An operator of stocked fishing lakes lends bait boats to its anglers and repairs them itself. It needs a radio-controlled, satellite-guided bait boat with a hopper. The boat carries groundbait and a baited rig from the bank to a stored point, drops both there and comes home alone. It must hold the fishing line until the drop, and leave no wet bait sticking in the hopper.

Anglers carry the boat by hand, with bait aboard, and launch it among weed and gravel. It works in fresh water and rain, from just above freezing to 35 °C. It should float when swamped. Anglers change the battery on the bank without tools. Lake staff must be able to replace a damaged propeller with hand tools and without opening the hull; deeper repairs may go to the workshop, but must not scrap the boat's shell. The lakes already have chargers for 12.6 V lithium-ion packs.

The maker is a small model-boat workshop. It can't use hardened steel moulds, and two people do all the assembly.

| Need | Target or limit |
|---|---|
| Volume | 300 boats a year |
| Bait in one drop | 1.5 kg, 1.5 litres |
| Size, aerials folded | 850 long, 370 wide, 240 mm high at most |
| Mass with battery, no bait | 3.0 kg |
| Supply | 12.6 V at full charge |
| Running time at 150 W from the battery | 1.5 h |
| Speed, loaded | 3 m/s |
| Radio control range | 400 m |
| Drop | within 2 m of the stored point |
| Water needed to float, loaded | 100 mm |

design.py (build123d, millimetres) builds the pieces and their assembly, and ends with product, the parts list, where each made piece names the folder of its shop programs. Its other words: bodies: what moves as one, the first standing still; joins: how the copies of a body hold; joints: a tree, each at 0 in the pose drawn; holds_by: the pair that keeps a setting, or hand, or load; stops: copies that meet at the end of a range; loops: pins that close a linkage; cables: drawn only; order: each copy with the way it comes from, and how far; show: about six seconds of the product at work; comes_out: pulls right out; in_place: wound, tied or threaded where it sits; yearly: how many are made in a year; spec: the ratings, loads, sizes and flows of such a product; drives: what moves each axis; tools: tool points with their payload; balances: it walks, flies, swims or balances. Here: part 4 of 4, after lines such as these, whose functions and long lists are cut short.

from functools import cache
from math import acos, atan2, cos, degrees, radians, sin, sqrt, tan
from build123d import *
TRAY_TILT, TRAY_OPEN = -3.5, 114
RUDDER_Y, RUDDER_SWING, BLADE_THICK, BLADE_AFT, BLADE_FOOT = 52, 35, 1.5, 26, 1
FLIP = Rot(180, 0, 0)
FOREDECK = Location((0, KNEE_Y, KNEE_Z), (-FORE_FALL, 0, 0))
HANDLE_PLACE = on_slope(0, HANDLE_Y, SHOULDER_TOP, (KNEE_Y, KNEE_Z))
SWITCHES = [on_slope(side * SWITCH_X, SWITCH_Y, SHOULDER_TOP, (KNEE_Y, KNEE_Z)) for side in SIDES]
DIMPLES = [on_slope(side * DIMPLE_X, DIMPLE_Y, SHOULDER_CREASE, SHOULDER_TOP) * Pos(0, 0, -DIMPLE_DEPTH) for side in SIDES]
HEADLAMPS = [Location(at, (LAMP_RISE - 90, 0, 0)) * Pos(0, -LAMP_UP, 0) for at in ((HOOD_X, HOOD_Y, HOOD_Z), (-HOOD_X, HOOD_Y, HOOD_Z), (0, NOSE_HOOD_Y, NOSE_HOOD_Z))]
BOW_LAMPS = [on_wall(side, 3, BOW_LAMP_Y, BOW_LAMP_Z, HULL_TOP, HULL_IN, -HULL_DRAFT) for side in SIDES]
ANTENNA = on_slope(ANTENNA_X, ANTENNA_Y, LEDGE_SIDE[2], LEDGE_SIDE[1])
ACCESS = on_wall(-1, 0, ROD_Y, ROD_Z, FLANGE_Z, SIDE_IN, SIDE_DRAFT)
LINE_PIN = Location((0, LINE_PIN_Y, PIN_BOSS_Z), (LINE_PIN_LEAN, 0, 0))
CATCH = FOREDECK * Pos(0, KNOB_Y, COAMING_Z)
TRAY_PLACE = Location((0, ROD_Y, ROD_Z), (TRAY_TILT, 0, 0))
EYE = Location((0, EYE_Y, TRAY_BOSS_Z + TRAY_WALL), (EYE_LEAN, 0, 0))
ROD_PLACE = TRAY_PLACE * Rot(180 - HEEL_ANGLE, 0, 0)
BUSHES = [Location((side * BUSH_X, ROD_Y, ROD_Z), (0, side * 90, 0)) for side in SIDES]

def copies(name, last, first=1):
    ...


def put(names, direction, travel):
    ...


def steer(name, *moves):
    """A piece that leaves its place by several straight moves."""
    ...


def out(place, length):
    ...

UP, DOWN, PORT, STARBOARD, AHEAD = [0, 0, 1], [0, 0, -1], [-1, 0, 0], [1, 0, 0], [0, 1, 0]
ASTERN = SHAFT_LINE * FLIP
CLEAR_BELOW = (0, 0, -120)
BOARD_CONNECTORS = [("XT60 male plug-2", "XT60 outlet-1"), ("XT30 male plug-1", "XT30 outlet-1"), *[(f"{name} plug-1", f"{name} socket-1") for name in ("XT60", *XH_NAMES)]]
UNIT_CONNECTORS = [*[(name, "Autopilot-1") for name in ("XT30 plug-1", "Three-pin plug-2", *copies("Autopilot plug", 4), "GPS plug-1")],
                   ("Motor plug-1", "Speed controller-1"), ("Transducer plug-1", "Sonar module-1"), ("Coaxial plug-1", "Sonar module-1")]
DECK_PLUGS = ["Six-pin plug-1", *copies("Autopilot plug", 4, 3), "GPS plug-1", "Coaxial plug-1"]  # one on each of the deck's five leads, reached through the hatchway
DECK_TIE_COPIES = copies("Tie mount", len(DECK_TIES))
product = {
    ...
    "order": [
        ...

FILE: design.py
        put("Drive nut-1", ASTERN, 120), put("Propeller-1", ASTERN, 120), put("Propeller nut-1", ASTERN, 120),
        put("Propeller guard-1", DOWN, 50), put(copies("Guard screw", 4), DOWN, 40),
        put("Rudder tube-1", UP, 90),
        {"group": "rudder", "steps": [{"put": ["Rudder stock-1"]}, put("Rudder blade-1", DOWN, 40)]},
        put("@rudder", DOWN, 100),
        put("Rudder seal-1", UP, 40), put("Tiller washer-1", UP, 40), put("Tiller-1", UP, 40), steer("Tiller screw-1", (-10, 0, 0), (0, 0, 40)),
        put(["Rudder servo-1", "Rudder servo output-1"], UP, 80), put(copies("Servo screw", 8, 5), UP, 60),
        put("Servo horn-1", UP, 40), put("Horn screw-2", UP, 40), put(copies("Link washer", 4, 3), UP, 40), put("Link-2", UP, 40), put(copies("Link screw", 4, 3), UP, 40),
        {"group": "cradle", "steps": [{"put": ["After frame-1"]}, put(copies("Cradle side", 2), AHEAD, 10), put("Forward frame-1", AHEAD, 10),
                                      {"put": ["Battery strap-1"], "in_place": "threaded"}]},  # on the bench, where the notches lie open; its ends stay parted until the pack is in
        put("@cradle", UP, 100),
        put(["Sonar transducer-1", *copies("Battery pad", 2), *copies("Float block", 2)], UP, 100),
        *[put(name, place, 20) for name, place in zip(copies("Bow lamp", 2), BOW_LAMPS)],
        {"group": "board", "steps": [{"put": ["Power board-1"]}, put([socket_copy for _, socket_copy in BOARD_CONNECTORS], UP, 20)]},
        {"group": "shelf", "steps": [{"put": ["Shelf-1"]}, put(copies("Board screw", 4), DOWN, 20), put(copies("Board spacer", 4), UP, 20), put("@board", UP, 20), put(copies("Board nut", 4), UP, 30)]},
        put("@shelf", UP, 80), put("Shelf-2", UP, 80),
        put([*copies("Battery guide", 4), "Speed controller-1", "Regulator-1", "Autopilot-1", "Sonar module-1", *copies("Syringe clip", 2)], UP, 80),
        put(["Grease syringe-1", *[name for name, _ in BOARD_CONNECTORS + UNIT_CONNECTORS if name not in DECK_PLUGS]], UP, 80),
        {"group": "deck", "steps": [
            {"put": ["Deck-1"]},
            {"group": "catch", "steps": [{"put": ["Catch block-1"]}, put("Catch insert-1", CATCH, 10)]},
            put("@catch", DOWN, 110),
            {"group": "tray servo", "steps": [{"put": ["Servo bracket-1"]}, put(["Tray servo-1", "Tray servo output-1"], STARBOARD, 40), put(copies("Servo screw", 4), STARBOARD, 50),
                                              put("Servo saver-1", PORT, 20), put("Horn screw-1", PORT, 20)]},
            put("@tray servo", DOWN, 90),
            put(["Bearing block-1", "Pin block-1", "GPS plate-1", "Radio receiver-1", *copies("Aerial", 2), *DECK_TIE_COPIES], DOWN, 90), put("GPS receiver-1", DOWN, 70),
            put("Line pin-1", LINE_PIN, 30),
            steer("Rod bush-1", out(BUSHES[1], -20), (0, 0, 60)),
            put("Tray rod-1", PORT, 280), put("Access plug-1", ACCESS, 30),
            *[steer(name, (-14, 0, 0), CLEAR_BELOW) for name in ("Rod seal-1", "Gland washer-1", "Tray lever-1")],
            steer("Spring pin-1", out(ROD_PLACE, -16), (0, 20, 0), (-10, 0, 0), CLEAR_BELOW),
            *[steer(names, (-10, 0, 0), CLEAR_BELOW) for names in (copies("Link washer", 2), "Link-1", copies("Link screw", 2))],
            *[put(name, place, 30) for name, place in zip(copies("Stern lamp", 2) + copies("Headlamp", 3), DIMPLES + HEADLAMPS)],
            put(copies("Switch gasket", 2), HANDLE_PLACE, 40), *[put([f"Switch-{k}", f"Switch button-{k}"], SWITCHES[0], 40) for k in (1, 2)], put(copies("Switch nut", 2), HANDLE_PLACE * FLIP, 100),
            put("Antenna socket-1", ANTENNA * FLIP, 60), put("Antenna nut-1", ANTENNA, 60),
            put("Handle-1", HANDLE_PLACE, 30), put("Backing strip-1", DOWN, 100), put(copies("Handle screw", 2), HANDLE_PLACE * FLIP, 100),
            put(["Hatch gasket-1", "Hinge lug-1"], FOREDECK, 40)]},
        put("@deck", UP, 80), put(DECK_PLUGS, UP, 140),
        {"put": ["Deck seal-1"], "in_place": "poured"},  # once every drive and lamp has been tried
        {"group": "tray", "steps": [{"put": ["Tray-1"]}, put("Line eye-1", TRAY_PLACE * EYE, 30), put(copies("Tray bumper", 2), DOWN, 40)]},
        put(copies("Rod saddle", 2), ROD_PLACE * FLIP, 60), put("@tray", LINE_PIN, 70),
        put(copies("Tray washer", 2), ROD_PLACE * FLIP, 100), put(copies("Tray screw", 2), ROD_PLACE * FLIP, 100),
        steer(copies("Tray nut", 2), out(ROD_PLACE, 5), (0, -40, 0)),
        put("Battery-1", UP, 180), put("XT60 male plug-1", UP, 100),
        {"group": "hatch", "steps": [{"put": ["Hatch-1"]}, put("Hinge knuckle-1", FOREDECK, 30), put("Hatch post-1", FOREDECK * FLIP, 30),
                                     put("Screw gasket-1", CATCH, 20), put("Thumb screw-1", CATCH, 40), put("Screw retainer-1", CATCH * FLIP, 20)]},
        put("@hatch", FOREDECK, 50), put("Hinge pin-1", STARBOARD, 120),
        put(["Antenna plug-1", "Antenna base-1", "Antenna whip-1"], ANTENNA, 60),
    ],
    "show": [
        {"light": True, "seconds": 0.5},
        {"move": {"propeller": -1080, "rudder": RUDDER_SWING}, "seconds": 1, "steady": True},
        {"move": {"propeller": -2160, "rudder": -RUDDER_SWING}, "seconds": 1, "steady": True},
        {"move": {"propeller": -2520, "rudder": 0}, "seconds": 0.5},
        {"move": {"tray": TRAY_OPEN}, "seconds": 1.8},
        {"move": {"tray": 0, "propeller": -3600}, "seconds": 1.5},
    ],
    "spec": {"size": [750, 330, None], "grams": 3000, "volts": 12.6, "watts": 150, "run_hours": 1.5},
}
